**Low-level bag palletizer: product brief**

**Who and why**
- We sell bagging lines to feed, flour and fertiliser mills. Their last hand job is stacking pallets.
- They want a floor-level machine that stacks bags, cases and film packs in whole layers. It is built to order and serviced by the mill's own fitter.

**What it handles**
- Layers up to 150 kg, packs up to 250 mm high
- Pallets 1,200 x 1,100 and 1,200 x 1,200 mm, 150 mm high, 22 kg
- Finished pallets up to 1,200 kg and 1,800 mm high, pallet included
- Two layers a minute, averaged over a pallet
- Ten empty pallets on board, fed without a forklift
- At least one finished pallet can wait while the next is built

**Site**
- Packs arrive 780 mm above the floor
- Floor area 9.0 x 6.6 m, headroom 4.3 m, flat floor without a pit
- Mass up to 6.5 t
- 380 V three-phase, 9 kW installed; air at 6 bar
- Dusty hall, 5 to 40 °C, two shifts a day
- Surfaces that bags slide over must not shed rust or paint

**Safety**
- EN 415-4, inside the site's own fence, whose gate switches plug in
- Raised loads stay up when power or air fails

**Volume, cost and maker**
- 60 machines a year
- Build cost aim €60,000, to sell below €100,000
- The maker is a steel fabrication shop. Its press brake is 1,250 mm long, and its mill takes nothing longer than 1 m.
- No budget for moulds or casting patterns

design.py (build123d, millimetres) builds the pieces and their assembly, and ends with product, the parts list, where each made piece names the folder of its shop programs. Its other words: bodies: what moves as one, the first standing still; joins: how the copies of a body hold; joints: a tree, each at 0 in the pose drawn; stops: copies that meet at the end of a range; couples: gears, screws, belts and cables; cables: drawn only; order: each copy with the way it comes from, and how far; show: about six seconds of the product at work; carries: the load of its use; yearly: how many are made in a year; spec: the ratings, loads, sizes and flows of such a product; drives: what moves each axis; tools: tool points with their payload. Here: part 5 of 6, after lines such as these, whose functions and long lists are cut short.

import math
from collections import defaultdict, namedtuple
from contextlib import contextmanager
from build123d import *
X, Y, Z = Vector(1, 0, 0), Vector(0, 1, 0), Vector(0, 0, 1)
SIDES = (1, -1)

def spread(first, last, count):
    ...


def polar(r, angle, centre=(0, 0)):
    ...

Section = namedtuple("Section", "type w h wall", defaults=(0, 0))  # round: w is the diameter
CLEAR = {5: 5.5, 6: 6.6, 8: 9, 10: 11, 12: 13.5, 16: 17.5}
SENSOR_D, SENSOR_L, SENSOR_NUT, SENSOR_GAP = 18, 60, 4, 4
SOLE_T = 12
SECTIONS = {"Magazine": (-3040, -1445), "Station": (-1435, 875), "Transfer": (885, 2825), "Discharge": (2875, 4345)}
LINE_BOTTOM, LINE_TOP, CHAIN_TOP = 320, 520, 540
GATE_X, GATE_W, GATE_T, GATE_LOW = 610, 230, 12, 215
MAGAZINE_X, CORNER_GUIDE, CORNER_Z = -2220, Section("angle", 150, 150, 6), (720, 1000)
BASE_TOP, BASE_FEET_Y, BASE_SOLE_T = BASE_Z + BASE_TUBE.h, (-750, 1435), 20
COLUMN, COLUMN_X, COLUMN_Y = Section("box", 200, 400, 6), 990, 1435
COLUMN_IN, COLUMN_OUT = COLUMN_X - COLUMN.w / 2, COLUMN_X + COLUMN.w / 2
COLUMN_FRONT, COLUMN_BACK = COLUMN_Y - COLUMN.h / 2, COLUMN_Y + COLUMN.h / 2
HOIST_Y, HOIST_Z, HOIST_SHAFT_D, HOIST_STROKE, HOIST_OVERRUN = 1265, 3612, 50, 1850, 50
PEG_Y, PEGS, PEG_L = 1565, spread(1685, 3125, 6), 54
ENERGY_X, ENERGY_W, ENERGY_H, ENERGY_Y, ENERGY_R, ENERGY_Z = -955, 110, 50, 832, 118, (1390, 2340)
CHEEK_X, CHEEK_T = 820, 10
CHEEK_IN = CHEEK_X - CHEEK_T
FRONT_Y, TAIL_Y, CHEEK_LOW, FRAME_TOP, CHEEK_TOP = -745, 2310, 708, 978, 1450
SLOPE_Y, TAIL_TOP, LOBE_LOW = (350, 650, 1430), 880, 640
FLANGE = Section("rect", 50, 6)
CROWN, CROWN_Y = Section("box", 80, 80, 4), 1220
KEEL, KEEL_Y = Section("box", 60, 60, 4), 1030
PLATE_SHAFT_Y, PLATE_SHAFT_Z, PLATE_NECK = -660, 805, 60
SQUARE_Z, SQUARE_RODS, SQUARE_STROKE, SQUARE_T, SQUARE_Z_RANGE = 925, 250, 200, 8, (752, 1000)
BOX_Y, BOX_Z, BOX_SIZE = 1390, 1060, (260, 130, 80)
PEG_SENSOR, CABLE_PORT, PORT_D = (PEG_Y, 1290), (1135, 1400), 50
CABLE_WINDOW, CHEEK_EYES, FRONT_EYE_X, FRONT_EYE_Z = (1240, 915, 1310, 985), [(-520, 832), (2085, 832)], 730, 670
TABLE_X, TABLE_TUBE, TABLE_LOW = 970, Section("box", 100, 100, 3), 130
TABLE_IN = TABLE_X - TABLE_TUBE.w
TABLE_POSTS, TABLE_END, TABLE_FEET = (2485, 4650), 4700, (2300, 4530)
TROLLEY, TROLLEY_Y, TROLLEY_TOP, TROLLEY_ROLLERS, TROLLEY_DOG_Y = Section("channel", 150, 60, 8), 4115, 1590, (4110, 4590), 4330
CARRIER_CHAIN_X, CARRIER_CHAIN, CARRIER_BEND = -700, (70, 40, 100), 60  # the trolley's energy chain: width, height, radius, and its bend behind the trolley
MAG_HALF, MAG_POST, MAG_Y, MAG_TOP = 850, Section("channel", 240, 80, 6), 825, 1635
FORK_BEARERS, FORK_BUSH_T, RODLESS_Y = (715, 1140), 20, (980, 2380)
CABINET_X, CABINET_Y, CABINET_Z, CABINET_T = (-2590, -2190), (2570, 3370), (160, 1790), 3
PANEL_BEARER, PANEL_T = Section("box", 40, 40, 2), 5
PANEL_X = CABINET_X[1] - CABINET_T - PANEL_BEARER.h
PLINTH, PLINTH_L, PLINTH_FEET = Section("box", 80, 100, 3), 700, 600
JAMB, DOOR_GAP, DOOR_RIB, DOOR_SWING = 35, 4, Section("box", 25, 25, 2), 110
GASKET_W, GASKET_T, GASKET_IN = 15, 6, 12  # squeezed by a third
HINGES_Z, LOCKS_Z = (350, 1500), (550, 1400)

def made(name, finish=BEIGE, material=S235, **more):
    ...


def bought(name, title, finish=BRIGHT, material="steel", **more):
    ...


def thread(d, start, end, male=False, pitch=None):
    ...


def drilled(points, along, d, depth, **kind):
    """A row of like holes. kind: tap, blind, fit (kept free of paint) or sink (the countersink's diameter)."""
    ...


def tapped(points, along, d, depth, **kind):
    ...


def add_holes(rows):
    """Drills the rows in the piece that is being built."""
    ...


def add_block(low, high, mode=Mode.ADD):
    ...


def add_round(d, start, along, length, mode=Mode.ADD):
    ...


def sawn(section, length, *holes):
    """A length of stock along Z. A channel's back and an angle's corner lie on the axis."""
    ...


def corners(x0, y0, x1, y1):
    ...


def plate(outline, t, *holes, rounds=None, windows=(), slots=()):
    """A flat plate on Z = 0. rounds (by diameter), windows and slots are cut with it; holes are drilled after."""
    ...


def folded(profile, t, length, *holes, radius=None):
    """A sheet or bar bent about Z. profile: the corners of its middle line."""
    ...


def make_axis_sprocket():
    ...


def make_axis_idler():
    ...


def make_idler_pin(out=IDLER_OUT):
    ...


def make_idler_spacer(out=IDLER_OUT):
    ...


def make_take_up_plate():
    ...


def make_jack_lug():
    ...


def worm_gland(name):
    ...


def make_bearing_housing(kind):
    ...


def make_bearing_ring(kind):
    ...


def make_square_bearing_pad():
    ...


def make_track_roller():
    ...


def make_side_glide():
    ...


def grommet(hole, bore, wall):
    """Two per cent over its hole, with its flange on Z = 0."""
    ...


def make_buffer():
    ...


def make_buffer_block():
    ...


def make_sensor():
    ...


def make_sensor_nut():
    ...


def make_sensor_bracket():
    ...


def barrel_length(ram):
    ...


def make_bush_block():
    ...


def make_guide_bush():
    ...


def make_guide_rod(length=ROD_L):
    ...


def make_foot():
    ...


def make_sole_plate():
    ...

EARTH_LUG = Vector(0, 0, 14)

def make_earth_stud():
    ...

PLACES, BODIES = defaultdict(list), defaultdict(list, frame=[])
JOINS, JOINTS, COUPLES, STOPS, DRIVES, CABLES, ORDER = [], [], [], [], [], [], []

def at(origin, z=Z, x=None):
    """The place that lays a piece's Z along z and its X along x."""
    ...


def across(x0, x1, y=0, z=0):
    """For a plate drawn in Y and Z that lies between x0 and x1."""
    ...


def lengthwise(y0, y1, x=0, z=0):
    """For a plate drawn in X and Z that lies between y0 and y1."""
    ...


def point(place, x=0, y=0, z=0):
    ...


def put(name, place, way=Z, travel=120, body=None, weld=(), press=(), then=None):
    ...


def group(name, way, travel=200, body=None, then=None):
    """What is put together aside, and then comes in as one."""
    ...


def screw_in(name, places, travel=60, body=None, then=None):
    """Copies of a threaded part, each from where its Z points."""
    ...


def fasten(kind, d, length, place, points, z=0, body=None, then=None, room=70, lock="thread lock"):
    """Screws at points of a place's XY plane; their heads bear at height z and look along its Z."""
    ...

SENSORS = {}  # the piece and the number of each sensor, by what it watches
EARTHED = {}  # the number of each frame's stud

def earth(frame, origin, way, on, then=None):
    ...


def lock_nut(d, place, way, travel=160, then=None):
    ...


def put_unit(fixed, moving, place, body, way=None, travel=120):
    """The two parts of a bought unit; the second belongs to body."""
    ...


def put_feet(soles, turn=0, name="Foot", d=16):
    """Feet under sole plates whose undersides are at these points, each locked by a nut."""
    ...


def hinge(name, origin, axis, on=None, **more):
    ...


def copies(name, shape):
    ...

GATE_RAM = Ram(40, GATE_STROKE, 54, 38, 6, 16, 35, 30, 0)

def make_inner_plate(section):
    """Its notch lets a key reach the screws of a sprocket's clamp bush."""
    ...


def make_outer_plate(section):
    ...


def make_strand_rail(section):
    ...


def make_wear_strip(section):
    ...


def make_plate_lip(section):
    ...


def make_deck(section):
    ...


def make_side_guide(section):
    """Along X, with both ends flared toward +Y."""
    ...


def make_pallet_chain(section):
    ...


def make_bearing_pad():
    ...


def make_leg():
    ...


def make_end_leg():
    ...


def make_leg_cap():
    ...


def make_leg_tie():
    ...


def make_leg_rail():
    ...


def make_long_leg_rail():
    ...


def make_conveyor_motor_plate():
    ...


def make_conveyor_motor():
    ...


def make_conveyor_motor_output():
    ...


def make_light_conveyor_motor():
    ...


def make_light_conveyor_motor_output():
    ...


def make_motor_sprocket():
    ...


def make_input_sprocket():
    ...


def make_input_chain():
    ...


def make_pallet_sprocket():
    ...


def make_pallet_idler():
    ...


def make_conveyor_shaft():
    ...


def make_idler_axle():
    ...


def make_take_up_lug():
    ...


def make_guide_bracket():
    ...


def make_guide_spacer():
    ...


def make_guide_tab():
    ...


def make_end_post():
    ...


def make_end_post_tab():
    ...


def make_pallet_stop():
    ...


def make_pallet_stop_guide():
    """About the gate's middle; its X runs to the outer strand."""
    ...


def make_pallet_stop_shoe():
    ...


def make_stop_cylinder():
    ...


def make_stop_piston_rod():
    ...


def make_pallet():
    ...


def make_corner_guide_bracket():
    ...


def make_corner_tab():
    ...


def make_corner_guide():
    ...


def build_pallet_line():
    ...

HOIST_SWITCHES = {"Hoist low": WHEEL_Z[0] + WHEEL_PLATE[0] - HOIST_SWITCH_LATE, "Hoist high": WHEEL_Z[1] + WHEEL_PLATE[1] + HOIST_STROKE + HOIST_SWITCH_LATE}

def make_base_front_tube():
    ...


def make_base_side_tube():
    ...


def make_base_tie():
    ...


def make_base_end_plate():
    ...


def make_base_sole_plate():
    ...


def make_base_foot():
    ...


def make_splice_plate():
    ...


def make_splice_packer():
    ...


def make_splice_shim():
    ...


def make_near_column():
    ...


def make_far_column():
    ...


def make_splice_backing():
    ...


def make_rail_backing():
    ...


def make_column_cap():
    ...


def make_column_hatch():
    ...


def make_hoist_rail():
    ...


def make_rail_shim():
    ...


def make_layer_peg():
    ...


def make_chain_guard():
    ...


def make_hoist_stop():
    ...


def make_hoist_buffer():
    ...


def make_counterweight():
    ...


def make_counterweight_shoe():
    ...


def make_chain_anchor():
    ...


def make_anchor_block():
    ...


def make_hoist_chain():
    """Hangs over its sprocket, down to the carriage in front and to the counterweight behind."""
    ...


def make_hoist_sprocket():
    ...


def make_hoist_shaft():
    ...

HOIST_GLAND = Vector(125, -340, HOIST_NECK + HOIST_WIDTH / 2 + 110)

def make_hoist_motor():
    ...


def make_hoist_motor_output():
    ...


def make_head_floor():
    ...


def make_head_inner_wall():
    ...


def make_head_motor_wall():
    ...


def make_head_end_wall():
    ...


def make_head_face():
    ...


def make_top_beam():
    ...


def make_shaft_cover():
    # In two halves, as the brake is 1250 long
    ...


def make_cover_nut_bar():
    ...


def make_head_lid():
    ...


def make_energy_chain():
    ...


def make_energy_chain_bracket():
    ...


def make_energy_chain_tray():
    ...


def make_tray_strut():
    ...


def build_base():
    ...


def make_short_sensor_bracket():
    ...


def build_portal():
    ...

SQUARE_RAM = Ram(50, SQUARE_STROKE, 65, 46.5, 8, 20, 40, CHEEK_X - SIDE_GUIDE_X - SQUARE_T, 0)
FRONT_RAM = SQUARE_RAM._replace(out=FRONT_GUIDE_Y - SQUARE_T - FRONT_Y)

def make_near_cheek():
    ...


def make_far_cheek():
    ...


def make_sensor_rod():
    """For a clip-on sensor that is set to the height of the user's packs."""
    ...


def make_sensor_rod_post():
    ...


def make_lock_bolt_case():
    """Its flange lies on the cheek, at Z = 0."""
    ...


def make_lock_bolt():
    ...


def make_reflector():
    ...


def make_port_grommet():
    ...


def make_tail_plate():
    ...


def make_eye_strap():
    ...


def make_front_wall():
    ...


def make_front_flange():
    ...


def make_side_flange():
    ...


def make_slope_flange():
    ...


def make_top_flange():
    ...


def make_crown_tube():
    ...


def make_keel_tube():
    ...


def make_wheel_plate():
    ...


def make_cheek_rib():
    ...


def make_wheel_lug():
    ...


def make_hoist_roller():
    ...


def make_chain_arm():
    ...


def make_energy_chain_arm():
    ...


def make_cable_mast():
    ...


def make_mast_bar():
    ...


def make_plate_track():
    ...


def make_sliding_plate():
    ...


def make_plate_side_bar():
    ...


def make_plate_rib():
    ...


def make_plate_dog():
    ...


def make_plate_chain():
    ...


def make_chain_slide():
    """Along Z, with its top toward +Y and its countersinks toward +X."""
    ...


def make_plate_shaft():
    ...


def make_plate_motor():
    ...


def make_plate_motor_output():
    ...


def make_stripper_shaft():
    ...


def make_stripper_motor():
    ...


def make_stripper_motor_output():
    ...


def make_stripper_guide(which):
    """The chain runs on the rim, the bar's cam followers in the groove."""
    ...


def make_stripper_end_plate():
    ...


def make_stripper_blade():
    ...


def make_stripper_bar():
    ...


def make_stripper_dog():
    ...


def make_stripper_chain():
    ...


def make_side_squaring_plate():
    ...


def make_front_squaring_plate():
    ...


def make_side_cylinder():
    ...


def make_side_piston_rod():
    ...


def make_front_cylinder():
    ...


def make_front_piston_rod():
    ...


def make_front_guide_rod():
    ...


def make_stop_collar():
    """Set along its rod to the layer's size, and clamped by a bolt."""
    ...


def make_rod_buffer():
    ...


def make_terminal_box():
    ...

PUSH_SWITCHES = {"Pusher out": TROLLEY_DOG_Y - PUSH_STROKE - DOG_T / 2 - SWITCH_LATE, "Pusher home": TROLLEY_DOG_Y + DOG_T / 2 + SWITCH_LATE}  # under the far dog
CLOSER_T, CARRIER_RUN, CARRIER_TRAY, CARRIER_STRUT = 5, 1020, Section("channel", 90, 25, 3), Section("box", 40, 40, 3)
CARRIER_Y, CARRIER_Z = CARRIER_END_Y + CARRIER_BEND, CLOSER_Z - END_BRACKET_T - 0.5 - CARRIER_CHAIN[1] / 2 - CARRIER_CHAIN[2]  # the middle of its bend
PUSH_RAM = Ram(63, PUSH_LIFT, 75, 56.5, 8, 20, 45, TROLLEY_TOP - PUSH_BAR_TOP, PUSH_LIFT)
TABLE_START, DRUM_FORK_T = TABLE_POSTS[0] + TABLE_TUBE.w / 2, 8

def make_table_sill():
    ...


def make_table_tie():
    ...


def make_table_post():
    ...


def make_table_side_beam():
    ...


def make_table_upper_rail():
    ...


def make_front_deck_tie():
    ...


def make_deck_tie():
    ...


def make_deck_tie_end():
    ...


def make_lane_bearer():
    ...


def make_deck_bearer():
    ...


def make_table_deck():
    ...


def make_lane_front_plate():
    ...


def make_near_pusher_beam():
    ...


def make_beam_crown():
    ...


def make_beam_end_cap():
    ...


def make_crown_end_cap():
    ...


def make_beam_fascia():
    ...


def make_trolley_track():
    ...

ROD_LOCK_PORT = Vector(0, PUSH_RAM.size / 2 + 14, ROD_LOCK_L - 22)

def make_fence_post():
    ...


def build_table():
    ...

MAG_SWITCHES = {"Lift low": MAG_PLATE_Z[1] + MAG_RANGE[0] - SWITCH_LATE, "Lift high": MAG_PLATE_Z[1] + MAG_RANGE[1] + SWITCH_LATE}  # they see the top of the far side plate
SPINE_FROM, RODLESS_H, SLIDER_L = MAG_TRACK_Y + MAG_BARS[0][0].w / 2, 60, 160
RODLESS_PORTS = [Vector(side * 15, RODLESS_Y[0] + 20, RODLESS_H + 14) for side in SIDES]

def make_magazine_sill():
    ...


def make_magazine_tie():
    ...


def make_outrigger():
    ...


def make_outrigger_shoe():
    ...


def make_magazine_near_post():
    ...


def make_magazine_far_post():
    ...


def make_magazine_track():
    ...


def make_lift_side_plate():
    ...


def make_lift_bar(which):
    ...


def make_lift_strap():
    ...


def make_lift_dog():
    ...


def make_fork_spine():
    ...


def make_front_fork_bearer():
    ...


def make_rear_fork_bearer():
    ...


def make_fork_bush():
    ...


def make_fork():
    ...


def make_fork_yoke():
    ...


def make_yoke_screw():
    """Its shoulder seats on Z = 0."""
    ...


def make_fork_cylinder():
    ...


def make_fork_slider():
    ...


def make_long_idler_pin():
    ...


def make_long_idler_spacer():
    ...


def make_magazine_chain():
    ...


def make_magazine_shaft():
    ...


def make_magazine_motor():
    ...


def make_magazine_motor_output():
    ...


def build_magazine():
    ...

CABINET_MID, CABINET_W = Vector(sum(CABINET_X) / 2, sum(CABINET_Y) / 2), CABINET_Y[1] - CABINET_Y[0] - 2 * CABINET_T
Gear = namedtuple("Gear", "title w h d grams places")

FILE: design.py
SWITCHGEAR = {
    "Breakers": Gear("circuit breakers, 380 V 25 A, with fuses for 24 V", 300, 90, 75, 2200, [(180, 1600)]),
    "Contactor": Gear("safety contactor 3 poles 25 A with mirror contact, coil 24 V", 55, 90, 95, 500, [(-70, 1600), (-150, 1600)]),
    "Power supply": Gear("power supply 380 V to 24 V 10 A, 240 W", 70, 125, 120, 900, [(-270, 1600)]),
    "Motor breakers": Gear("eleven motor protection circuit breakers on a busbar, 380 V: one 6.3 A, seven 2.5 A, three 1.6 A, with signal contacts", 495, 90, 80, 3600, [(0, 1440)]),
    "Hoist inverter": Gear("frequency inverter 2.2 kW 380 V 5.5 A with heat sink, fan, braking resistor, encoder input, brake output, field bus and STO", 110, 200, 160, 2200, [(270, 1240)]),
    "Axis inverter": Gear("frequency inverter 0.75 kW 380 V 2.5 A with heat sink, fan, encoder input, brake output, field bus and STO", 75, 170, 140, 1300, [(y, 1240) for y in spread(130, -290, 5)]),
    "Soft starter": Gear("soft starter: thyristor controller with bypass relay, 0.75 kW 380 V 3 A", 45, 120, 110, 450, [(y, 1000) for y in spread(270, -270, 5)]),
    "PLC": Gear("PLC controller 24 V with counter inputs and field bus", 330, 100, 80, 1200, [(130, 780)]),
    "Safety relay": Gear("modular two-channel safety relay 24 V with monitored reset, for three stop buttons, gates and light curtains", 135, 100, 115, 700, [(-200, 780)]),
    "Earth bar": Gear("terminal strip with protective earth bar", 330, 50, 50, 600, [(-100, 580)]),
}
# On the door, and on the rear side
DOOR_GEAR = {
    "Touch screen": Gear("touch screen 7 inch 24 V", 200, 145, 35, 700, [(100, 1480)]),
    "Stop button": Gear("emergency stop button, two channels, 24 V", 70, 70, 45, 200, [(-170, 1480)]),
    "Reset button": Gear("lit push button 24 V", 50, 50, 35, 100, [(-170, 1320)]),
}
SIDE_GEAR = {
    "Isolator": Gear("lockable main switch 380 V 32 A", 70, 70, 55, 250, [(-80, 1310)]),
    "Mains inlet": Gear("CEE inlet plug 380 V 32 A, 5 poles", 90, 90, 90, 400, [(0, 400)]),
    "Fence socket": Gear("safety socket 24 V, 12 poles, for the fence's gate switches and light curtains", 60, 60, 45, 200, [(0, 600)]),
    "Filter fan": Gear("filter fan 24 V 8 W, 100 m3/h", 150, 150, 60, 600, [(0, 1500)]),
    "Air service unit": Gear("shut-off valve, dump valve 24 V and filter-regulator G1/2, 6 bar", 190, 200, 75, 1500, [(0, 1100)]),
    "Valve bank": Gear("valve bank, four 5/2 and one 3/2 solenoid valves 24 V", 190, 90, 70, 1100, [(0, 800)]),
}
GEAR = SWITCHGEAR | DOOR_GEAR | SIDE_GEAR
POWER_EXITS = [(CABINET_X[0] + 130, CABINET_MID.Y + y) for y in spread(200, -200, 11)]
SIGNAL_EXITS = [(CABINET_X[0] + 170 + 35 * (k % 2), CABINET_MID.Y + y) for k, y in enumerate(spread(266, -266, 20))]
EYES = [(CABINET_X[1] - 70, y) for y in (CABINET_Y[0] + 50, CABINET_Y[1] - 50)]
PANEL_Z, EXIT_D = (480, 1720), 20
DOOR_X, DOOR_HALF, OPENING_Z = CABINET_X[0] - DOOR_GAP, CABINET_Y[1] - CABINET_MID.Y - GASKET_IN + 1, (CABINET_Z[0] + CABINET_T / 2 + JAMB, CABINET_Z[1] - CABINET_T / 2 - JAMB)
LOCK_Y, LOCK_SCREWS, HINGE_D, HINGE_HALF = CABINET_W / 2 - JAMB - 35, [(0, side * 20) for side in SIDES], 16, 50
PIVOT = Vector(DOOR_X - CABINET_T - HINGE_D / 2, CABINET_Y[0] - HINGE_D / 2)


def lugs(name):
    gear = GEAR[name]
    return [(u, z + side * (gear.h / 2 + 10)) for u, z in gear.places for side in SIDES]


for name, gear in GEAR.items():
    bought(name, gear.title, "#c0281e plastic" if name == "Stop button" else "#45484d plastic", "PC", grams=gear.grams)


def make_switchgear(name):
    gear = GEAR[name]
    with BuildPart() as unit:
        with BuildSketch():
            RectangleRounded(gear.w, gear.h, 4)
        extrude(amount=gear.d)
        add_block((-12, -gear.h / 2 - 18, 0), (12, gear.h / 2 + 18, 4))
        if name in ("Stop button", "Isolator"):
            add_round(22, (0, 0, gear.d), Z, 14)
            add_round(40, (0, 0, gear.d + 14), Z, 12)
        if name == "Reset button":
            add_round(22, (0, 0, gear.d), Z, 6)
        add_holes([drilled([(0, side * (gear.h / 2 + 10)) for side in SIDES], Z, CLEAR[5], 4)])
    return unit.part


made("Cabinet shell", "#d3cfc0 paint")
def make_cabinet_shell():
    """Drawn in X and Z, folded along -Y."""
    t = CABINET_T
    (x0, x1), (z0, z1), end = (CABINET_X[0] + t / 2, CABINET_X[1] - t / 2), (CABINET_Z[0] + t / 2, CABINET_Z[1] - t / 2), CABINET_Y[1] - t
    return folded([(x0, OPENING_Z[0]), (x0, z0), (x1, z0), (x1, z1), (x0, z1), (x0, OPENING_Z[1])], t, CABINET_W,
                  drilled([(x, CABINET_Z[0], end - y) for x, y in POWER_EXITS + SIGNAL_EXITS], Y, EXIT_D, t),
                  drilled([(x, CABINET_Z[1], end - y) for x, y in EYES], -Y, CLEAR[12], t))


made("Plinth rail", "#d3cfc0 paint")
def make_plinth_rail():
    return sawn(PLINTH, PLINTH_L, drilled([(0, -PLINTH.h / 2, (PLINTH_L + side * PLINTH_FEET) / 2) for side in SIDES], Y, 20, PLINTH.wall))


made("Door jamb", "#d3cfc0 paint")
def make_door_jamb():
    return sawn(Section("rect", JAMB, CABINET_T), OPENING_Z[1] - OPENING_Z[0])


def cabinet_side(**cuts):
    half = CABINET_X[1] - CABINET_MID.X
    return plate(corners(-half, CABINET_Z[0], half, CABINET_Z[1]), CABINET_T, **cuts)


made("Cabinet front side", "#d3cfc0 paint")
def make_cabinet_front_side():
    return cabinet_side(slots=[((0, z), 200, 8) for z in spread(250, 430, 10)])  # the cooling air's way out


made("Cabinet rear side", "#d3cfc0 paint")
def make_cabinet_rear_side():
    return cabinet_side(rounds={CLEAR[5]: [p for name in SIDE_GEAR for p in lugs(name)], 120: GEAR["Filter fan"].places,
                                40: [gear.places[0] for name, gear in SIDE_GEAR.items() if name != "Filter fan"]})


made("Cabinet door", "#d3cfc0 paint")
def make_cabinet_door():
    screws = [p for name in DOOR_GEAR for p in lugs(name)] + [(LOCK_Y, z + dz) for z in LOCKS_Z for _, dz in LOCK_SCREWS]
    return plate(corners(-DOOR_HALF, CABINET_Z[0] + 5, DOOR_HALF, CABINET_Z[1] - 2), CABINET_T,
                 rounds={CLEAR[5]: screws, 22.5: [(LOCK_Y, z) for z in LOCKS_Z], 40: [gear.places[0] for gear in DOOR_GEAR.values()]})


made("Door rib", "#d3cfc0 paint")
def make_door_rib():
    return sawn(DOOR_RIB, OPENING_Z[1] - OPENING_Z[0] - 100)


bought("Door gasket", "self-adhesive EPDM foam gasket 15 x 6", "black rubber", "foam")
def make_door_gasket():
    y, z0, z1 = CABINET_Y[1] - CABINET_MID.Y - GASKET_IN, CABINET_Z[0] + GASKET_IN, CABINET_Z[1] - GASKET_IN
    return plate(corners(-y, z0, y, z1), GASKET_T, windows=[(GASKET_W - y, z0 + GASKET_W, y - GASKET_W, z1 - GASKET_W)])


bought("Hinge foot", f"pin half of a weld-on lift-off hinge 16 x 100, with a stop at {DOOR_SWING} degrees", "#d3cfc0 paint")
def make_hinge_foot():
    r = HINGE_D / 2
    with BuildPart() as half:
        add_round(HINGE_D, (0, 0, 0), Z, HINGE_HALF)
        add_block((0, r - 4, 0), (45, r, HINGE_HALF))
        add_round(r, (0, 0, 0), Z, HINGE_HALF + 35)
        with Locations(Rot(0, 0, DOOR_SWING)):
            add_block((-6, 0, HINGE_HALF - 15), (r - 4, 18, HINGE_HALF - 1))
            add_block((-6, r + 1, HINGE_HALF - 1), (r - 4, 18, HINGE_HALF + 12))
    return half.part


bought("Hinge flag", "socket half of a weld-on lift-off hinge 16 x 100", "#d3cfc0 paint")
def make_hinge_flag():
    r = HINGE_D / 2
    with BuildPart() as half:
        add_round(HINGE_D, (0, 0, HINGE_HALF), Z, HINGE_HALF)
        add_block((r - 4, 0, HINGE_HALF), (r, 40, 2 * HINGE_HALF))
        add_round(r + 0.1, (0, 0, HINGE_HALF), Z, 40, Mode.SUBTRACT)
    return half.part


LOCK = "quarter-turn cam lock with a square key and a detent"
bought("Door lock", LOCK, "zinc steel", threads=[thread(5, (x, y, 0), (x, y, 5)) for x, y in LOCK_SCREWS])
def make_door_lock():
    with BuildPart() as lock:
        add_block((-15, -28, 0), (15, 28, 5))
        add_round(22, (0, 0, 0), -Z, 8)
        add_holes([drilled([(0, 0, 5)], -Z, 12.1, 13), drilled(LOCK_SCREWS, Z, 5, 5)])
    return lock.part


bought("Door lock cam", LOCK, "zinc steel")
def make_door_lock_cam():
    grip = DOOR_GAP + CABINET_T
    with BuildPart() as cam:
        add_round(12, (0, 0, 0), Z, grip + 4)
        add_block((-4, -4, -7), (4, 4, 0))
        with BuildSketch(Plane.YZ.offset(-10)):
            Polygon((-3, grip), (3, grip), (10, grip + 3), (10, grip + 4), (-10, grip + 4), (-10, grip + 3), align=None)  # ramps draw the door in
        extrude(amount=55)
        with BuildSketch(Plane.XZ):
            Polygon((39, grip), (45, grip), (45, grip + 3), align=None)
        extrude(amount=10, both=True, mode=Mode.SUBTRACT)
    return cam.part


made("Panel bearer", "#d3cfc0 paint")
def make_panel_bearer():
    return sawn(PANEL_BEARER, 700)


made("Mounting panel", "#d3cfc0 paint")
def make_mounting_panel():
    return plate(corners(-350, PANEL_Z[0], 350, PANEL_Z[1]), PANEL_T, tapped([p for name in SWITCHGEAR for p in lugs(name)], Z, 5, PANEL_T))


GROMMETS = {"Power": (12, POWER_EXITS), "Signal": (6, SIGNAL_EXITS)}
for which, (bore, _) in GROMMETS.items():
    bought(which + " grommet", f"rubber cord grip grommet {EXIT_D}, for cable {bore}", "black rubber", "rubber")


def make_grommet(which):
    return grommet(EXIT_D, GROMMETS[which][0], CABINET_T)


bought("Eye bolt", "lifting eye bolt DIN 580 M12", "zinc steel", threads=[thread(12, (0, 0, 0), (0, 0, -20), True)])
def make_eye_bolt():
    with BuildPart() as eye:
        add_round(30, (0, 0, 0), Z, 10)
        add_round(12, (0, 0, 0), -Z, 20)
        with Locations(Plane((0, 0, 28), z_dir=X)):
            Torus(21, 6)
    return eye.part


def put_gear(table, middle, along, out, then=None):
    """On the panel it is screwed into threads; on the thin walls it has nuts, which come in by then."""
    for name, gear in table.items():
        for u, z in gear.places:
            place, screws = at(middle + along * u + Z * z, out, Z.cross(out)), [(0, side * (gear.h / 2 + 10)) for side in SIDES]
            put(name, place, out, 400)
            fasten("Cap screw", 5, 12 if then else 10, place, screws, 4, lock="nylon patch")
            for x, y in screws if then else ():
                lock_nut(5, place * Pos(x, y, -CABINET_T) * Rot(180, 0, 0), -out, 60, then)


def build_door(jamb):
    inside = across(DOOR_X, 0, CABINET_MID.Y)
    with group("cabinet door", Z, 40, "cabinet door", [-Y * 10.5, -X * 200]):
        door = put("Cabinet door", inside * Pos(0, 0, -CABINET_T))
        for y in (80 - DOOR_HALF, LOCK_Y - 60):
            put("Door rib", Pos(DOOR_X + DOOR_RIB.w / 2, CABINET_MID.Y + y, OPENING_Z[0] + 50), X, weld=[door])
        for z in HINGES_Z:
            put("Hinge flag", Pos(PIVOT + Z * z), -X, weld=[door])
        earth("Door", (DOOR_X, CABINET_Y[0] + 150, 980), X, door)
        JOINS.append([put("Door gasket", inside, X), door, "glue"])
        put_gear(DOOR_GEAR, Vector(DOOR_X - CABINET_T, CABINET_MID.Y), Y, -X, X * 100)
        for name, z in zip(("lower door lock", "upper door lock"), LOCKS_Z):
            seat = inside * Pos(LOCK_Y, z)
            lock = put_unit("Door lock", "Door lock cam", seat, name)
            fasten("Cap screw", 5, 8, seat * Rot(180, 0, 0), LOCK_SCREWS, CABINET_T, lock="nylon patch")
            hinge(name, seat.position, X, range=[0, 90], holds_by=lock)
    hinge("cabinet door", PIVOT, Z, lifts_off=True, range=[0, DOOR_SWING], after={"lower door lock": 90, "upper door lock": 90}, holds_by=[lock[1], jamb])


def build_cabinet():
    x0, y0, _ = CABINET_MID
    with group("cabinet", Z, 2000):
        shell = put("Cabinet shell", lengthwise(0, CABINET_Y[1] - CABINET_T))
        bearers = [put("Panel bearer", at((PANEL_X + PANEL_BEARER.h / 2, y0 - 350, z), Y, Z), -X, 450, weld=[shell]) for z in (PANEL_Z[0] + 25, PANEL_Z[1] - 25)]
        put("Mounting panel", across(PANEL_X - PANEL_T, PANEL_X, y0), -X, 450, weld=bearers)
        sides = [put(name, lengthwise(y, y - side * CABINET_T, x0), side * Y, weld=[shell]) for name, y, side in zip(("Cabinet front side", "Cabinet rear side"), CABINET_Y, (-1, 1))]
        for z in HINGES_Z:
            put("Hinge foot", Pos(PIVOT + Z * z), -Y, weld=sides[:1])
        earth("Cabinet", (CABINET_X[0] + 90, CABINET_Y[0] + CABINET_T, 520), Y, sides[0], then=-X * 300)
        for side in SIDES:
            y, floor = y0 + side * (CABINET_W - PLINTH.w - 34) / 2, CABINET_Z[0] - PLINTH.h
            rail = put("Plinth rail", at((x0 - PLINTH_L / 2, y, floor + PLINTH.h / 2), X), -Z, weld=[shell])
            for way in SIDES:
                put("Sole plate", Pos(x0 + way * PLINTH_FEET / 2, y, floor - SOLE_T), -Z, weld=[rail])
                put_feet([(x0 + way * PLINTH_FEET / 2, y, floor - SOLE_T)], 90 - 90 * way)
        jambs = [put("Door jamb", at((CABINET_X[0] + CABINET_T / 2, y0 + side * (CABINET_W - JAMB) / 2, OPENING_Z[0]), Z, Y), -X, weld=[shell, own]) for side, own in zip((-1, 1), sides)]
        screw_in("Eye bolt", [Pos(x, y, CABINET_Z[1]) for x, y in EYES])
        for x, y in EYES:
            lock_nut(12, at((x, y, CABINET_Z[1] - CABINET_T), -Z), -Z, 60, Vector(-500, math.copysign(50, y0 - y)))
        for which, (_, exits) in GROMMETS.items():
            for x, y in exits:
                put(which + " grommet", at((x, y, CABINET_Z[0]), -Z), -Z, press=[shell])
        put_gear(SWITCHGEAR, Vector(PANEL_X - PANEL_T, y0), Y, -X)
        put_gear(SIDE_GEAR, Vector(x0, CABINET_Y[1]), X, Y, -X * 500)
        build_door(jambs[1])


# =================================== Cables and hoses ==================================

Lead = namedtuple("Lead", "d finish")
POWER, DRUM_LEAD, SIGNAL, EARTH = Lead(12, "black rubber"), Lead(8, "black rubber"), Lead(6, "#55585c plastic"), Lead(6, "#8fa62a plastic")
HOSE, LIFT_HOSE, MAIN_HOSE = HOSES = [Lead(d, "#20242c plastic") for d in (8, 10, 12)]
STREET_X, REAR_X, LINE_Y, CROSSING_Y, FLOOR_Z = -1300, -1180, 590, 1880, 7  # where the lanes on the floor start
WIRING_Z = 420  # the lowest bend inside the cabinet
BEND = 4  # diameters


def cable(lead, start, *moves, end, body="frame"):
    """From port to port by straight moves with rounded corners. None keeps a coordinate; a name is the body that carries the rest."""
    path = [(body, p) for p in start]
    for move in (*moves, *end[::-1]):
        if isinstance(move, str):
            body = move
            continue
        to = Vector([old if new is None else new for old, new in zip(path[-1][1], move)])
        if (to - path[-1][1]).length > 1:
            path.append((body, to))
    through = []
    for k, ((first, a), (second, b)) in enumerate(zip(path, path[1:])):
        way, ends = (b - a).normalized(), (k > 0, k < len(path) - 2)
        trim = min(BEND * lead.d, (b - a).length / sum(ends) - 1)
        through += [[owner, [round(c, 1) for c in p], [round(c, 3) for c in way]] for owner, p in ((first, a + way * trim * ends[0]), (second, b - way * trim * ends[1]))]
    CABLES.append({"d": lead.d, "finish": lead.finish, "through": through})


def port(name, k, local, way, length=50):
    """Where a lead leaves the k-th copy of a piece, and a point in front of it."""
    return [point(PLACES[name][k], *(Vector(local) + way * d)) for d in (0, length)]


def motor_port(name, k=0):
    return port(name + " motor", k, worm_gland(name), -Y)


def sensor_port(lead, length=40):
    return port(*SENSORS[lead], (0, 0, -SENSOR_L), -Z, length)


def button_port(k):
    gear = GEAR["Stop button"]
    return port("Stop button", k, (-gear.w / 2, 0, gear.d / 2), -X, 40)


def ram_ports(name, k, ram, hose=HOSE, length=40):
    """Its two air ports and its reed switches, each with its kind of lead."""
    top, flank = ram.size / 2 + 14, ram.size / 2 - (2 if ram.bore < 63 else 3)
    air = [(hose, port(name + " cylinder", k, (0, top, z), Y, length)) for z in (16, barrel_length(ram) - 16)]
    return [*air, (SIGNAL, port(name + " cylinder", k, (0, flank, barrel_length(ram) / 2), Y, length + top - flank))]


def earth_port(frame, length=120):
    return port("Earth stud", EARTHED[frame], EARTH_LUG, Z, length)


def gear_port(name, k=0, across_by=0, up=0, reach=230):
    """On the face of a unit in the cabinet; those on the door and the side are reached from behind, through their holes."""
    if name in SWITCHGEAR:
        return port(name, k, (across_by, up, GEAR[name].d), Z, reach - GEAR[name].d)
    return port(name, -1, (across_by, up, 0), -Z, 70)


def valve_port(k):
    return port("Valve bank", 0, (80 - 20 * k, 0, GEAR["Valve bank"].d), Z)


def box_port(k):
    return port("Terminal box", 0, (12 * k - 114, BOX_SIZE[1] / 2, BOX_SIZE[2] / 2), Y)


def past_hinge(k, top):
    """A long upright run beside the door's hinge, which twists as the door opens."""
    x, y = CABINET_X[0] + 32 + 8 * k, CABINET_Y[0] + 55
    return (x + 70, y + 120, 560), (x + 25, y, 620), "cabinet door", (x, y, top)


def units(*names):
    return [(name, k) for name in names for k in range(len(GEAR[name].places))]


def build_cabinet_wiring():
    mains = units("Mains inlet", "Earth bar", "Isolator", "Breakers", "Contactor", "Motor breakers")
    for a, b in zip(mains, mains[1:]):
        cable(POWER, gear_port(*a, -8, 12 * (a[0] in SWITCHGEAR), 190), end=gear_port(*b, 8, 12 * (b[0] in SWITCHGEAR), 190))
    inverters, starters = units("Hoist inverter", "Axis inverter"), units("Soft starter")
    for unit, across_by in zip(inverters + starters, spread(-225, 225, len(inverters + starters))):
        cable(DRUM_LEAD, gear_port("Motor breakers", 0, across_by, -25, 190), end=gear_port(*unit, 8, 45, 190))
    controls = {"Breakers": units("Power supply"), "Power supply": units("PLC", "Filter fan", "Safety relay"),
                "Safety relay": units("Stop button", "Reset button", "Fence socket", "Contactor", "Air service unit", "PLC") + inverters,
                "PLC": units("Touch screen", "Valve bank", "Motor breakers") + inverters + starters}
    door_lanes = iter((0, 1, 3))
    for source, targets in controls.items():
        for k, (name, n) in enumerate(targets):
            start = gear_port(source, 0, 9 * k - 4.5 * len(targets), 35, 205)
            end = gear_port(name, n, -10 * (name in SWITCHGEAR), (0 if source == "PLC" else 20) * (name in SWITCHGEAR), 205)
            cable(SIGNAL, start, *(past_hinge(next(door_lanes), end[1].Z - 100) if name in DOOR_GEAR else ()), end=end)
    cable(MAIN_HOSE, port("Air service unit", 0, (0, -100, 40), -Y, 30), end=port("Valve bank", 0, (0, 45, 40), Y, 30))
    cable(EARTH, gear_port("Earth bar", 0, 150, 0, 150), end=earth_port("Cabinet", 40))
    cable(EARTH, gear_port("Earth bar", 0, 130, 0, 150), *past_hinge(2, 1100), end=earth_port("Door", 40))


def build_carriage_wiring():
    ports, lanes = iter(range(2, 20)), {side: iter(range(8)) for side in SIDES}
    under, over = FRAME_TOP - 20, FRAME_TOP + 35

    def forward(lead, side, *moves, end):
        """From the terminal box under the crown tube, then along a cheek's flanges."""
        k, x = next(ports), side * (CHEEK_IN - FLANGE.w - 10 - 9 * next(lanes[side]))
        cable(lead, box_port(k), (None, None, CHEEK_TOP - CROWN.h - 9 * k), (x, CROWN_Y - 55, None), (None, CROWN_Y - 160, CHEEK_TOP - 20), (None, SLOPE_Y[1] + 15, None),
              (None, SLOPE_Y[0] + 15, under), *moves, end=end, body="carriage")

    for k, side in enumerate(SIDES):
        for n, (lead, end) in enumerate(ram_ports("Side", k, SQUARE_RAM)):
            forward(lead, side, (None, 9 * n, None), (None, None, end[1].Z + 9 * n), end=end)
        end = sensor_port(("Near overhang", "Far overhang")[k], 25)
        forward(SIGNAL, side, (side * (FRONT_EYE_X - 50), FRONT_Y + 20, None), (None, None, CHEEK_LOW - 18), (None, end[1].Y, None), end=end)
    for n, (lead, end) in enumerate(ram_ports("Front", 0, FRONT_RAM)):
        forward(lead, -1, (None, FRONT_Y + 70 + 9 * n, None), (end[1].X + 9 * n, None, None), (None, None, end[1].Z + 9 * n), end=end)
    end = sensor_port("Layer front", 20)
    forward(SIGNAL, -1, (None, end[1].Y, None), (None, None, over), (end[1].X, None, None), end=end)
    for n, lead in enumerate(("Layer rear", "Plate home")):
        end = sensor_port(lead, 20)
        cable(SIGNAL, box_port(next(ports)), (None, None, BOX_Z + 150 - 10 * n), (20 - CHEEK_IN, end[1].Y, TAIL_TOP + 190), (end[1].X, None, None), end=end, body="carriage")
    cable(SIGNAL, box_port(next(ports)), (None, None, PEG_SENSOR[1] - 40), (-CHEEK_IN + 120, PEG_Y - 30, PEG_SENSOR[1]), end=sensor_port("Pegs"), body="carriage")
    for n, (lead, (dy, dz)) in enumerate(zip(("Plate out", "Stripper end", "Stripper home"), ((-6, 16), (-4, -16), (14, 10)))):
        start, end, y, z = box_port(next(ports)), sensor_port(lead, 20), CABLE_PORT[0] + dy, CABLE_PORT[1] + dz
        along = [(None, None, PLATE_SHAFT_Z - 15 + 8 * n), (None, end[1].Y + 80, None), (end[1].X, end[1].Y, None)] if n < 2 else [(None, None, end[1].Z), (end[1].X, None, None)]
        cable(SIGNAL, start, (None, None, CHEEK_TOP - CROWN.h - 30 - 8 * n), (None, y, None), (None, None, z), (-CHEEK_X - 45, None, None), (None, KEEL_Y + 8 * n, None), *along, end=end, body="carriage")

def build_cables():
    power, signal, inputs, valves, taken = iter(POWER_EXITS), iter(SIGNAL_EXITS), iter(spread(-0.45, 0.45, len(SIGNAL_EXITS))), iter(range(9)), defaultdict(int)

    def leave(lead, source="PLC", k=0):
        """From the cabinet down to the floor."""
        if lead == MAIN_HOSE:
            return port("Air service unit", 0, (85, -60, 75), Z, 70), (None, None, FLOOR_Z)
        if lead in HOSES:
            n = next(valves)
            start = valve_port(n)
            return start, (None, None, 250), (None, start[1].Y - 12 * n, FLOOR_Z)
        x, y = next(signal if lead in (SIGNAL, EARTH) else power)
        across_by, up = (next(inputs) * GEAR[source].w, -20) if lead in (SIGNAL, EARTH) else (0, -30)
        return gear_port(source, k, across_by, up, PANEL_X - PANEL_T - x), (x, y, WIRING_Z), (x, y, FLOOR_Z)

    def lane(lead, street):
        taken[street] += lead.d + 1
        return taken[street] - lead.d / 2

    def to_line(lead, end, x, *source, rise=()):
        side = lane(lead, "front")
        cable(lead, *leave(lead, *source), (STREET_X + side, None, None), (None, LINE_Y + side, None), (x, None, None), (None, end[1].Y, None), *rise, (None, None, end[1].Z), end=end)

    def to_table(lead, end, x, y, *source, rise=()):
        cable(lead, *leave(lead, *source), (REAR_X + lane(lead, "rear"), None, None), (None, y, None), (x, None, None), *rise, end=end)

    def to_carriage(lead, k, start, *moves, end):
        x, back, front = ENERGY_X - 36 + 18 * k, ENERGY_Y + ENERGY_R, ENERGY_Y - ENERGY_R
        bend = [(x, *polar(ENERGY_R / math.cos(math.radians(15)), a, (ENERGY_Y, ENERGY_Z[1]))) for a in spread(15, 165, 6)]
        cable(lead, *start, (STREET_X + lane(lead, "chain"), None, None), (None, back, None), (None, None, BASE_TOP + 50), (x, None, BASE_TOP + 350), *bend,
              "carriage", (x, front, CHEEK_TOP - 210), *moves, end=end)

    build_cabinet_wiring()
    build_carriage_wiring()
    behind = COLUMN_BACK + 15
    cable(POWER, *leave(POWER, "Hoist inverter"), (None, CROSSING_Y, None), (COLUMN_X + 40, None, None), (None, behind, None), (None, None, HOIST_Z - 440), (COLUMN_OUT + 30, None, HOIST_Z - 340),
          end=port("Hoist motor", 0, HOIST_GLAND, X, 60))
    for k, switch in enumerate(HOIST_SWITCHES):
        end = sensor_port(switch)
        cable(SIGNAL, *leave(SIGNAL), (None, CROSSING_Y - 12 - 8 * k, None), (COLUMN_X + 10 + 10 * k, None, None), (None, behind, None), (None, None, end[1].Z), (end[1].X, None, None), end=end)

    outside, (port_y, port_z) = CHEEK_X + 30, CABLE_PORT
    to_port = lambda dy, dz: [(-outside, ENERGY_Y, None), (None, port_y + dy, None), (None, None, port_z + dz)]
    gland = motor_port("Plate")
    to_carriage(POWER, 0, leave(POWER, "Axis inverter", 0), (-CHEEK_X - 10, SLOPE_Y[0], SQUARE_Z - 65), (None, gland[1].Y + 110, None), (gland[1].X, None, gland[1].Z), end=gland)
    gland = motor_port("Stripper")
    to_carriage(POWER, 1, leave(POWER, "Axis inverter", 1), *to_port(-12, 0), (outside, None, None), (None, None, gland[1].Z), (None, gland[1].Y, None), end=gland)
    for k, (lead, through) in enumerate(((SIGNAL, (4, 12)), (MAIN_HOSE, (8, -6)))):
        to_carriage(lead, 2 + k, leave(lead), *to_port(*through), (box_port(k)[1].X, None, None), (None, None, port_z - 110), (None, box_port(k)[1].Y, None), end=box_port(k))
    to_carriage(EARTH, 4, leave(EARTH, "Earth bar"), end=earth_port("Carriage", 60))

    taken["front"] = taken["chain"]
    for k, section in enumerate(SECTIONS):
        end = motor_port("Conveyor", k - 1) if k else motor_port("Light conveyor")
        to_line(POWER, end, end[1].X - 110, "Soft starter", k)
        end = sensor_port(section)
        to_line(SIGNAL, end, end[1].X + 50)
    end = button_port(1)
    to_line(SIGNAL, end, end[1].X, "Safety relay", rise=[(None, LINE_Y + 10, None), (None, None, LINE_BOTTOM + 40), (None, end[1].Y, None)])
    for k in (0, 1):
        for n, (lead, end) in enumerate(ram_ports("Stop", k, GATE_RAM, length=26)):
            to_line(lead, end, GATE_X + 10 * n + 30 * k, rise=[(end[1].X, None, None), (None, end[1].Y + (0, 20, -20)[n], GATE_LOW)])

    gland = motor_port("Pusher")
    to_table(POWER, gland, TABLE_X + 15, TABLE_POSTS[1] - 40, "Axis inverter", 2, rise=[(None, None, gland[1].Z - 150), (gland[1].X, gland[1].Y, None)])
    gland = motor_port("Lane")
    to_table(POWER, gland, gland[1].X, gland[1].Y, "Axis inverter", 4)
    end = port("Drive drum axle", 0, (0, -12.5, DRUM_FORK_T + 6), -Y)
    to_table(DRUM_LEAD, end, end[1].X, end[1].Y, "Soft starter", 4)
    end = sensor_port("Infeed", 80)
    to_table(SIGNAL, end, end[1].X + 30, end[1].Y, rise=[(None, None, end[1].Z)])
    for switch, y in zip(PUSH_SWITCHES, (TABLE_START + 25, TABLE_POSTS[1] - 60)):
        end = sensor_port(switch, 25)
        to_table(SIGNAL, end, 12 - TABLE_IN, y, rise=[(None, None, end[1].Z), (None, end[1].Y, None)])
    r = CARRIER_CHAIN[2]
    for k, (lead, end) in enumerate([*ram_ports("Lift", 0, PUSH_RAM, LIFT_HOSE), (HOSE, port("Rod lock", 0, ROD_LOCK_PORT, Y, 40))]):
        x, back = CARRIER_CHAIN_X + 18 - 12 * k, end[1].Y + 12 * (3 - k)
        bend = [(x, *polar(r / math.cos(math.radians(15)), a, (CARRIER_Y, CARRIER_Z))) for a in spread(-75, 75, 6)]
        to_table(lead, end, -TABLE_X - 15, CARRIER_Y - CARRIER_RUN - 130 + 12 * k, rise=[(None, None, CARRIER_Z - r), (x, None, None), *bend, "pusher", (x, TROLLEY_Y - 90 - 12 * k, CARRIER_Z + r),
                                                                                        (CARRIER_CHAIN_X + 120 + 12 * k, None, None), (None, back, None), (0, None, None), (None, None, end[1].Z)])

    gland, x = motor_port("Magazine"), MAGAZINE_X - MAG_HALF - 20
    cable(POWER, *leave(POWER, "Axis inverter", 3), (x, None, None), (None, MAG_Y - 60, None), (None, None, gland[1].Z - 160), (gland[1].X, gland[1].Y, gland[1].Z - 60), end=gland)
    for k, switch in enumerate(MAG_SWITCHES):
        end = sensor_port(switch, 20 + 10 * k)
        cable(SIGNAL, *leave(SIGNAL), (x - 12 - 8 * k, None, None), (None, end[1].Y, None), (None, None, end[1].Z), end=end)
    end = button_port(0)
    cable(SIGNAL, *leave(SIGNAL, "Safety relay"), (x - 28, None, None), (None, end[1].Y, None), (end[1].X, None, 250), end=end)
    for k, (lead, inlet) in enumerate((*((HOSE, inlet) for inlet in RODLESS_PORTS), (SIGNAL, (0, RODLESS_Y[0] + 45, RODLESS_H)))):
        end, x = port("Fork cylinder", 0, inlet, Z, 60 - 10 * k), MAGAZINE_X - 120 - 10 * k
        cable(lead, *leave(lead), (x, None, None), (None, end[1].Y + 300, None), "magazine lift", (None, end[1].Y, 300), (None, None, end[1].Z), end=end)

    start = leave(EARTH, "Earth bar")
    for frame in ("Infeed", "Table", "Portal", "Pallet magazine", *SECTIONS):
        end = earth_port(frame)
        cable(EARTH, *start, (None, end[1].Y, None), (end[1].X, None, None), end=end)
        start = end, (None, None, FLOOR_Z)


build_base()
build_magazine()
build_pallet_line()
build_portal()
build_table()
build_cabinet()
build_cables()

if __name__ == "__main__":
    assembly = Compound(children=[
        *copies("Base front tube", make_base_front_tube()),  # Base front tube
        *copies("Base tie", make_base_tie()),  # Base tie
        *copies("Earth stud", make_earth_stud()),  # Earth stud
        *copies("Base side tube", make_base_side_tube()),  # Base side tube
        *copies("Base end plate", make_base_end_plate()),  # Base end plate
        *copies("Base sole plate", make_base_sole_plate()),  # Base sole plate
        *copies("Splice packer", make_splice_packer()),  # Splice packer
        *copies("Splice plate", make_splice_plate()),  # Splice plate
        *copies("Base foot", make_base_foot()),  # Base foot
        *copies("Magazine sill", make_magazine_sill()),  # Magazine sill
        *copies("Magazine tie", make_magazine_tie()),  # Magazine tie
        *copies("Sole plate", make_sole_plate()),  # Sole plate
        *copies("Magazine near post", make_magazine_near_post()),  # Magazine near post
        *copies("Magazine track", make_magazine_track()),  # Magazine track
        *copies("Jack lug", make_jack_lug()),  # Jack lug
        *copies("Square bearing pad", make_square_bearing_pad()),  # Square bearing pad
        *copies("Outrigger", make_outrigger()),  # Outrigger
        *copies("Outrigger shoe", make_outrigger_shoe()),  # Outrigger shoe
        *copies("Magazine far post", make_magazine_far_post()),  # Magazine far post
        *copies("Foot", make_foot()),  # Foot
        *copies("Buffer", make_buffer()),  # Buffer
        *copies("Buffer block", make_buffer_block()),  # Buffer block
        *copies("Lower lift bar", make_lift_bar("Lower")),  # Lower lift bar
        *copies("Upper lift bar", make_lift_bar("Upper")),  # Upper lift bar
        *copies("Lift side plate", make_lift_side_plate()),  # Lift side plate
        *copies("Lift dog", make_lift_dog()),  # Lift dog
        *copies("Lift strap", make_lift_strap()),  # Lift strap
        *copies("Fork spine", make_fork_spine()),  # Fork spine
        *copies("Front fork bearer", make_front_fork_bearer()),  # Front fork bearer
        *copies("Rear fork bearer", make_rear_fork_bearer()),  # Rear fork bearer
        *copies("Fork bush", make_fork_bush()),  # Fork bush
        *copies("Track roller", make_track_roller()),  # Track roller
        *copies("Side glide", make_side_glide()),  # Side glide
        *copies("Fork cylinder", make_fork_cylinder()),  # Fork cylinder
        *copies("Fork slider", make_fork_slider()),  # Fork slider
        *copies("Fork yoke", make_fork_yoke()),  # Fork yoke
        *copies("Fork", make_fork()),  # Fork
        *copies("Yoke screw", make_yoke_screw()),  # Yoke screw
        *copies("Proximity switch", make_sensor()),  # Proximity switch
        *copies("Sensor nut", make_sensor_nut()),  # Sensor nut
        *copies("Stop button", make_switchgear("Stop button")),  # Stop button
        *copies("Magazine motor", make_magazine_motor()),  # Magazine motor
        *copies("Magazine motor output", make_magazine_motor_output()),  # Magazine motor output
        *copies("Bearing UCF206", make_bearing_housing("UCF206")),  # Bearing UCF206
        *copies("Bearing ring UCF206", make_bearing_ring("UCF206")),  # Bearing ring UCF206
        *copies("Axis sprocket", make_axis_sprocket()),  # Axis sprocket
        *copies("Magazine shaft", make_magazine_shaft()),  # Magazine shaft
        *copies("Take-up plate", make_take_up_plate()),  # Take-up plate
        *copies("Long idler pin", make_long_idler_pin()),  # Long idler pin
        *copies("Axis idler", make_axis_idler()),  # Axis idler
        *copies("Long idler spacer", make_long_idler_spacer()),  # Long idler spacer
        *copies("Magazine chain", make_magazine_chain()),  # Magazine chain
        *copies("Leg tie", make_leg_tie()),  # Leg tie
        *copies("Leg", make_leg()),  # Leg
        *copies("Leg cap", make_leg_cap()),  # Leg cap
        *copies("Long leg rail", make_long_leg_rail()),  # Long leg rail
        *copies("Conveyor motor plate", make_conveyor_motor_plate()),  # Conveyor motor plate
        *copies("Magazine strand rail", make_strand_rail("Magazine")),  # Magazine strand rail
        *copies("Magazine inner plate", make_inner_plate("Magazine")),  # Magazine inner plate
        *copies("Bearing pad", make_bearing_pad()),  # Bearing pad
        *copies("Magazine deck", make_deck("Magazine")),  # Magazine deck
        *copies("Magazine outer plate", make_outer_plate("Magazine")),  # Magazine outer plate
        *copies("Magazine plate lip", make_plate_lip("Magazine")),  # Magazine plate lip
        *copies("Take-up lug", make_take_up_lug()),  # Take-up lug
        *copies("Guide bracket", make_guide_bracket()),  # Guide bracket
        *copies("Corner guide bracket", make_corner_guide_bracket()),  # Corner guide bracket
        *copies("Guide spacer", make_guide_spacer()),  # Guide spacer
        *copies("Magazine side guide", make_side_guide("Magazine")),  # Magazine side guide
        *copies("Guide tab", make_guide_tab()),  # Guide tab
        *copies("Sensor bracket", make_sensor_bracket()),  # Sensor bracket
        *copies("Photo eye", make_sensor()),  # Photo eye
        *copies("Corner guide", make_corner_guide()),  # Corner guide
        *copies("Corner tab", make_corner_tab()),  # Corner tab
        *copies("Magazine wear strip", make_wear_strip("Magazine")),  # Magazine wear strip
        *copies("Conveyor motor", make_conveyor_motor()),  # Conveyor motor
        *copies("Conveyor motor output", make_conveyor_motor_output()),  # Conveyor motor output
        *copies("Light conveyor motor", make_light_conveyor_motor()),  # Light conveyor motor
        *copies("Light conveyor motor output", make_light_conveyor_motor_output()),  # Light conveyor motor output
        *copies("Motor sprocket", make_motor_sprocket()),  # Motor sprocket
        *copies("Bearing UCFL208", make_bearing_housing("UCFL208")),  # Bearing UCFL208
        *copies("Bearing ring UCFL208", make_bearing_ring("UCFL208")),  # Bearing ring UCFL208
        *copies("Pallet sprocket", make_pallet_sprocket()),  # Pallet sprocket
        *copies("Input sprocket", make_input_sprocket()),  # Input sprocket
        *copies("Conveyor shaft", make_conveyor_shaft()),  # Conveyor shaft
        *copies("Pallet idler", make_pallet_idler()),  # Pallet idler
        *copies("Idler axle", make_idler_axle()),  # Idler axle
        *copies("Input chain", make_input_chain()),  # Input chain
        *copies("Magazine pallet chain", make_pallet_chain("Magazine")),  # Magazine pallet chain
        *copies("Leg rail", make_leg_rail()),  # Leg rail
        *copies("Station strand rail", make_strand_rail("Station")),  # Station strand rail
        *copies("Station inner plate", make_inner_plate("Station")),  # Station inner plate
        *copies("Pallet stop guide", make_pallet_stop_guide()),  # Pallet stop guide
        *copies("Station deck", make_deck("Station")),  # Station deck
        *copies("Station outer plate", make_outer_plate("Station")),  # Station outer plate
        *copies("Station plate lip", make_plate_lip("Station")),  # Station plate lip
        *copies("Station side guide", make_side_guide("Station")),  # Station side guide
        *copies("Station wear strip", make_wear_strip("Station")),  # Station wear strip
        *copies("Station pallet chain", make_pallet_chain("Station")),  # Station pallet chain
        *copies("Stop cylinder", make_stop_cylinder()),  # Stop cylinder
        *copies("Stop piston rod", make_stop_piston_rod()),  # Stop piston rod
        *copies("Pallet stop", make_pallet_stop()),  # Pallet stop
        *copies("Pallet stop shoe", make_pallet_stop_shoe()),  # Pallet stop shoe
        *copies("Transfer strand rail", make_strand_rail("Transfer")),  # Transfer strand rail
        *copies("Transfer inner plate", make_inner_plate("Transfer")),  # Transfer inner plate
        *copies("Transfer deck", make_deck("Transfer")),  # Transfer deck
        *copies("Transfer outer plate", make_outer_plate("Transfer")),  # Transfer outer plate
        *copies("Transfer plate lip", make_plate_lip("Transfer")),  # Transfer plate lip
        *copies("Transfer side guide", make_side_guide("Transfer")),  # Transfer side guide
        *copies("Transfer wear strip", make_wear_strip("Transfer")),  # Transfer wear strip
        *copies("Transfer pallet chain", make_pallet_chain("Transfer")),  # Transfer pallet chain
        *copies("End leg", make_end_leg()),  # End leg
        *copies("Discharge strand rail", make_strand_rail("Discharge")),  # Discharge strand rail
        *copies("Discharge inner plate", make_inner_plate("Discharge")),  # Discharge inner plate
        *copies("Discharge deck", make_deck("Discharge")),  # Discharge deck
        *copies("Discharge outer plate", make_outer_plate("Discharge")),  # Discharge outer plate
        *copies("Discharge plate lip", make_plate_lip("Discharge")),  # Discharge plate lip
        *copies("Discharge side guide", make_side_guide("Discharge")),  # Discharge side guide
        *copies("Discharge wear strip", make_wear_strip("Discharge")),  # Discharge wear strip
        *copies("Discharge pallet chain", make_pallet_chain("Discharge")),  # Discharge pallet chain
        *copies("End post", make_end_post()),  # End post
        *copies("End post tab", make_end_post_tab()),  # End post tab
        *copies("Pallet", make_pallet()),  # Pallet
        *copies("Near column", make_near_column()),  # Near column
        *copies("Rail backing", make_rail_backing()),  # Rail backing
        *copies("Splice backing", make_splice_backing()),  # Splice backing
        *copies("Column cap", make_column_cap()),  # Column cap
        *copies("Chain guard", make_chain_guard()),  # Chain guard
        *copies("Short sensor bracket", make_short_sensor_bracket()),  # Short sensor bracket
        *copies("Rail shim", make_rail_shim()),  # Rail shim
        *copies("Hoist rail", make_hoist_rail()),  # Hoist rail
        *copies("Hoist stop", make_hoist_stop()),  # Hoist stop
        *copies("Hoist buffer", make_hoist_buffer()),  # Hoist buffer
        *copies("Counterweight", make_counterweight()),  # Counterweight
        *copies("Chain anchor", make_chain_anchor()),  # Chain anchor
        *copies("Counterweight shoe", make_counterweight_shoe()),  # Counterweight shoe
        *copies("Splice shim", make_splice_shim()),  # Splice shim
        *copies("Far column", make_far_column()),  # Far column
        *copies("Tray strut", make_tray_strut()),  # Tray strut
        *copies("Energy chain tray", make_energy_chain_tray()),  # Energy chain tray
        *copies("Layer peg", make_layer_peg()),  # Layer peg
        *copies("Front wall", make_front_wall()),  # Front wall
        *copies("Near cheek", make_near_cheek()),  # Near cheek
        *copies("Far cheek", make_far_cheek()),  # Far cheek
        *copies("Crown tube", make_crown_tube()),  # Crown tube
        *copies("Keel tube", make_keel_tube()),  # Keel tube
        *copies("Front flange", make_front_flange()),  # Front flange
        *copies("Side flange", make_side_flange()),  # Side flange
        *copies("Top flange", make_top_flange()),  # Top flange
        *copies("Slope flange", make_slope_flange()),  # Slope flange
        *copies("Plate track", make_plate_track()),  # Plate track
        *copies("Chain arm", make_chain_arm()),  # Chain arm
        *copies("Wheel plate", make_wheel_plate()),  # Wheel plate
        *copies("Wheel lug", make_wheel_lug()),  # Wheel lug
        *copies("Cheek rib", make_cheek_rib()),  # Cheek rib
        *copies("Energy chain arm", make_energy_chain_arm()),  # Energy chain arm
        *copies("Cable mast", make_cable_mast()),  # Cable mast
        *copies("Mast bar", make_mast_bar()),  # Mast bar
        *copies("Energy chain bracket", make_energy_chain_bracket()),  # Energy chain bracket
        *copies("Port grommet", make_port_grommet()),  # Port grommet
        *copies("Anchor block", make_anchor_block()),  # Anchor block
        *copies("Stripper bar", make_stripper_bar()),  # Stripper bar
        *copies("Stripper blade", make_stripper_blade()),  # Stripper blade
        *copies("Stripper end plate", make_stripper_end_plate()),  # Stripper end plate
        *copies("Stripper dog", make_stripper_dog()),  # Stripper dog
        *copies("Near stripper guide", make_stripper_guide("Near")),  # Near stripper guide
        *copies("Far stripper guide", make_stripper_guide("Far")),  # Far stripper guide
        *copies("Stripper motor", make_stripper_motor()),  # Stripper motor
        *copies("Stripper motor output", make_stripper_motor_output()),  # Stripper motor output
        *copies("Stripper shaft", make_stripper_shaft()),  # Stripper shaft
        *copies("Idler pin", make_idler_pin()),  # Idler pin
        *copies("Idler spacer", make_idler_spacer()),  # Idler spacer
        *copies("Stripper chain", make_stripper_chain()),  # Stripper chain
        *copies("Hoist roller", make_hoist_roller()),  # Hoist roller
        *copies("Lock bolt case", make_lock_bolt_case()),  # Lock bolt case
        *copies("Lock bolt", make_lock_bolt()),  # Lock bolt
        *copies("Plate side bar", make_plate_side_bar()),  # Plate side bar
        *copies("Plate rib", make_plate_rib()),  # Plate rib
        *copies("Sliding plate", make_sliding_plate()),  # Sliding plate
        *copies("Plate dog", make_plate_dog()),  # Plate dog
        *copies("Chain slide", make_chain_slide()),  # Chain slide
        *copies("Plate motor", make_plate_motor()),  # Plate motor
        *copies("Plate motor output", make_plate_motor_output()),  # Plate motor output
        *copies("Plate shaft", make_plate_shaft()),  # Plate shaft
        *copies("Tail plate", make_tail_plate()),  # Tail plate
        *copies("Plate chain", make_plate_chain()),  # Plate chain
        *copies("Bush block", make_bush_block()),  # Bush block
        *copies("Guide bush", make_guide_bush()),  # Guide bush
        *copies("Side cylinder", make_side_cylinder()),  # Side cylinder
        *copies("Side piston rod", make_side_piston_rod()),  # Side piston rod
        *copies("Guide rod", make_guide_rod()),  # Guide rod
        *copies("Side squaring plate", make_side_squaring_plate()),  # Side squaring plate
        *copies("Stop collar", make_stop_collar()),  # Stop collar
        *copies("Rod buffer", make_rod_buffer()),  # Rod buffer
        *copies("Front cylinder", make_front_cylinder()),  # Front cylinder
        *copies("Front piston rod", make_front_piston_rod()),  # Front piston rod
        *copies("Front guide rod", make_front_guide_rod()),  # Front guide rod
        *copies("Front squaring plate", make_front_squaring_plate()),  # Front squaring plate
        *copies("Terminal box", make_terminal_box()),  # Terminal box
        *copies("Sensor rod post", make_sensor_rod_post()),  # Sensor rod post
        *copies("Sensor rod", make_sensor_rod()),  # Sensor rod
        *copies("Reflector", make_reflector()),  # Reflector
        *copies("Eye strap", make_eye_strap()),  # Eye strap
        *copies("Top beam", make_top_beam()),  # Top beam
        *copies("Head inner wall", make_head_inner_wall()),  # Head inner wall
        *copies("Head floor", make_head_floor()),  # Head floor
        *copies("Head motor wall", make_head_motor_wall()),  # Head motor wall
        *copies("Head face", make_head_face()),  # Head face
        *copies("Head end wall", make_head_end_wall()),  # Head end wall
        *copies("Hoist motor", make_hoist_motor()),  # Hoist motor
        *copies("Hoist motor output", make_hoist_motor_output()),  # Hoist motor output
        *copies("Bearing UCF210", make_bearing_housing("UCF210")),  # Bearing UCF210
        *copies("Bearing ring UCF210", make_bearing_ring("UCF210")),  # Bearing ring UCF210
        *copies("Hoist sprocket", make_hoist_sprocket()),  # Hoist sprocket
        *copies("Hoist shaft", make_hoist_shaft()),  # Hoist shaft
        *copies("Hoist chain", make_hoist_chain()),  # Hoist chain
        *copies("Shaft cover", make_shaft_cover()),  # Shaft cover
        *copies("Cover nut bar", make_cover_nut_bar()),  # Cover nut bar
        *copies("Head lid", make_head_lid()),  # Head lid
        *copies("Column hatch", make_column_hatch()),  # Column hatch
        *copies("Energy chain", make_energy_chain()),  # Energy chain
        *copies("Table sill", make_table_sill()),  # Table sill
        *copies("Table tie", make_table_tie()),  # Table tie
        *copies("Table post", make_table_post()),  # Table post
        *copies("Front deck tie", make_front_deck_tie()),  # Front deck tie
        *copies("Deck tie", make_deck_tie()),  # Deck tie
        *copies("Deck bearer", make_deck_bearer()),  # Deck bearer
        *copies("Lane bearer", make_lane_bearer()),  # Lane bearer
        *copies("Lane front plate", make_lane_front_plate()),  # Lane front plate
        *copies("Table deck", make_table_deck()),  # Table deck
        *copies("Deck tie end", make_deck_tie_end()),  # Deck tie end
        *copies("Table side beam", make_table_side_beam()),  # Table side beam
        *copies("Table upper rail", make_table_upper_rail()),  # Table upper rail
        *copies("Near pusher beam", make_near_pusher_beam()),  # Near pusher beam
        *copies("Beam crown", make_beam_crown()),  # Beam crown
        *copies("Beam end cap", make_beam_end_cap()),  # Beam end cap
        *copies("Crown end cap", make_crown_end_cap()),  # Crown end cap
        *copies("Beam fascia", make_beam_fascia()),  # Beam fascia
        *copies("Trolley track", make_trolley_track()),  # Trolley track
        *copies("Fence post", make_fence_post()),  # Fence post
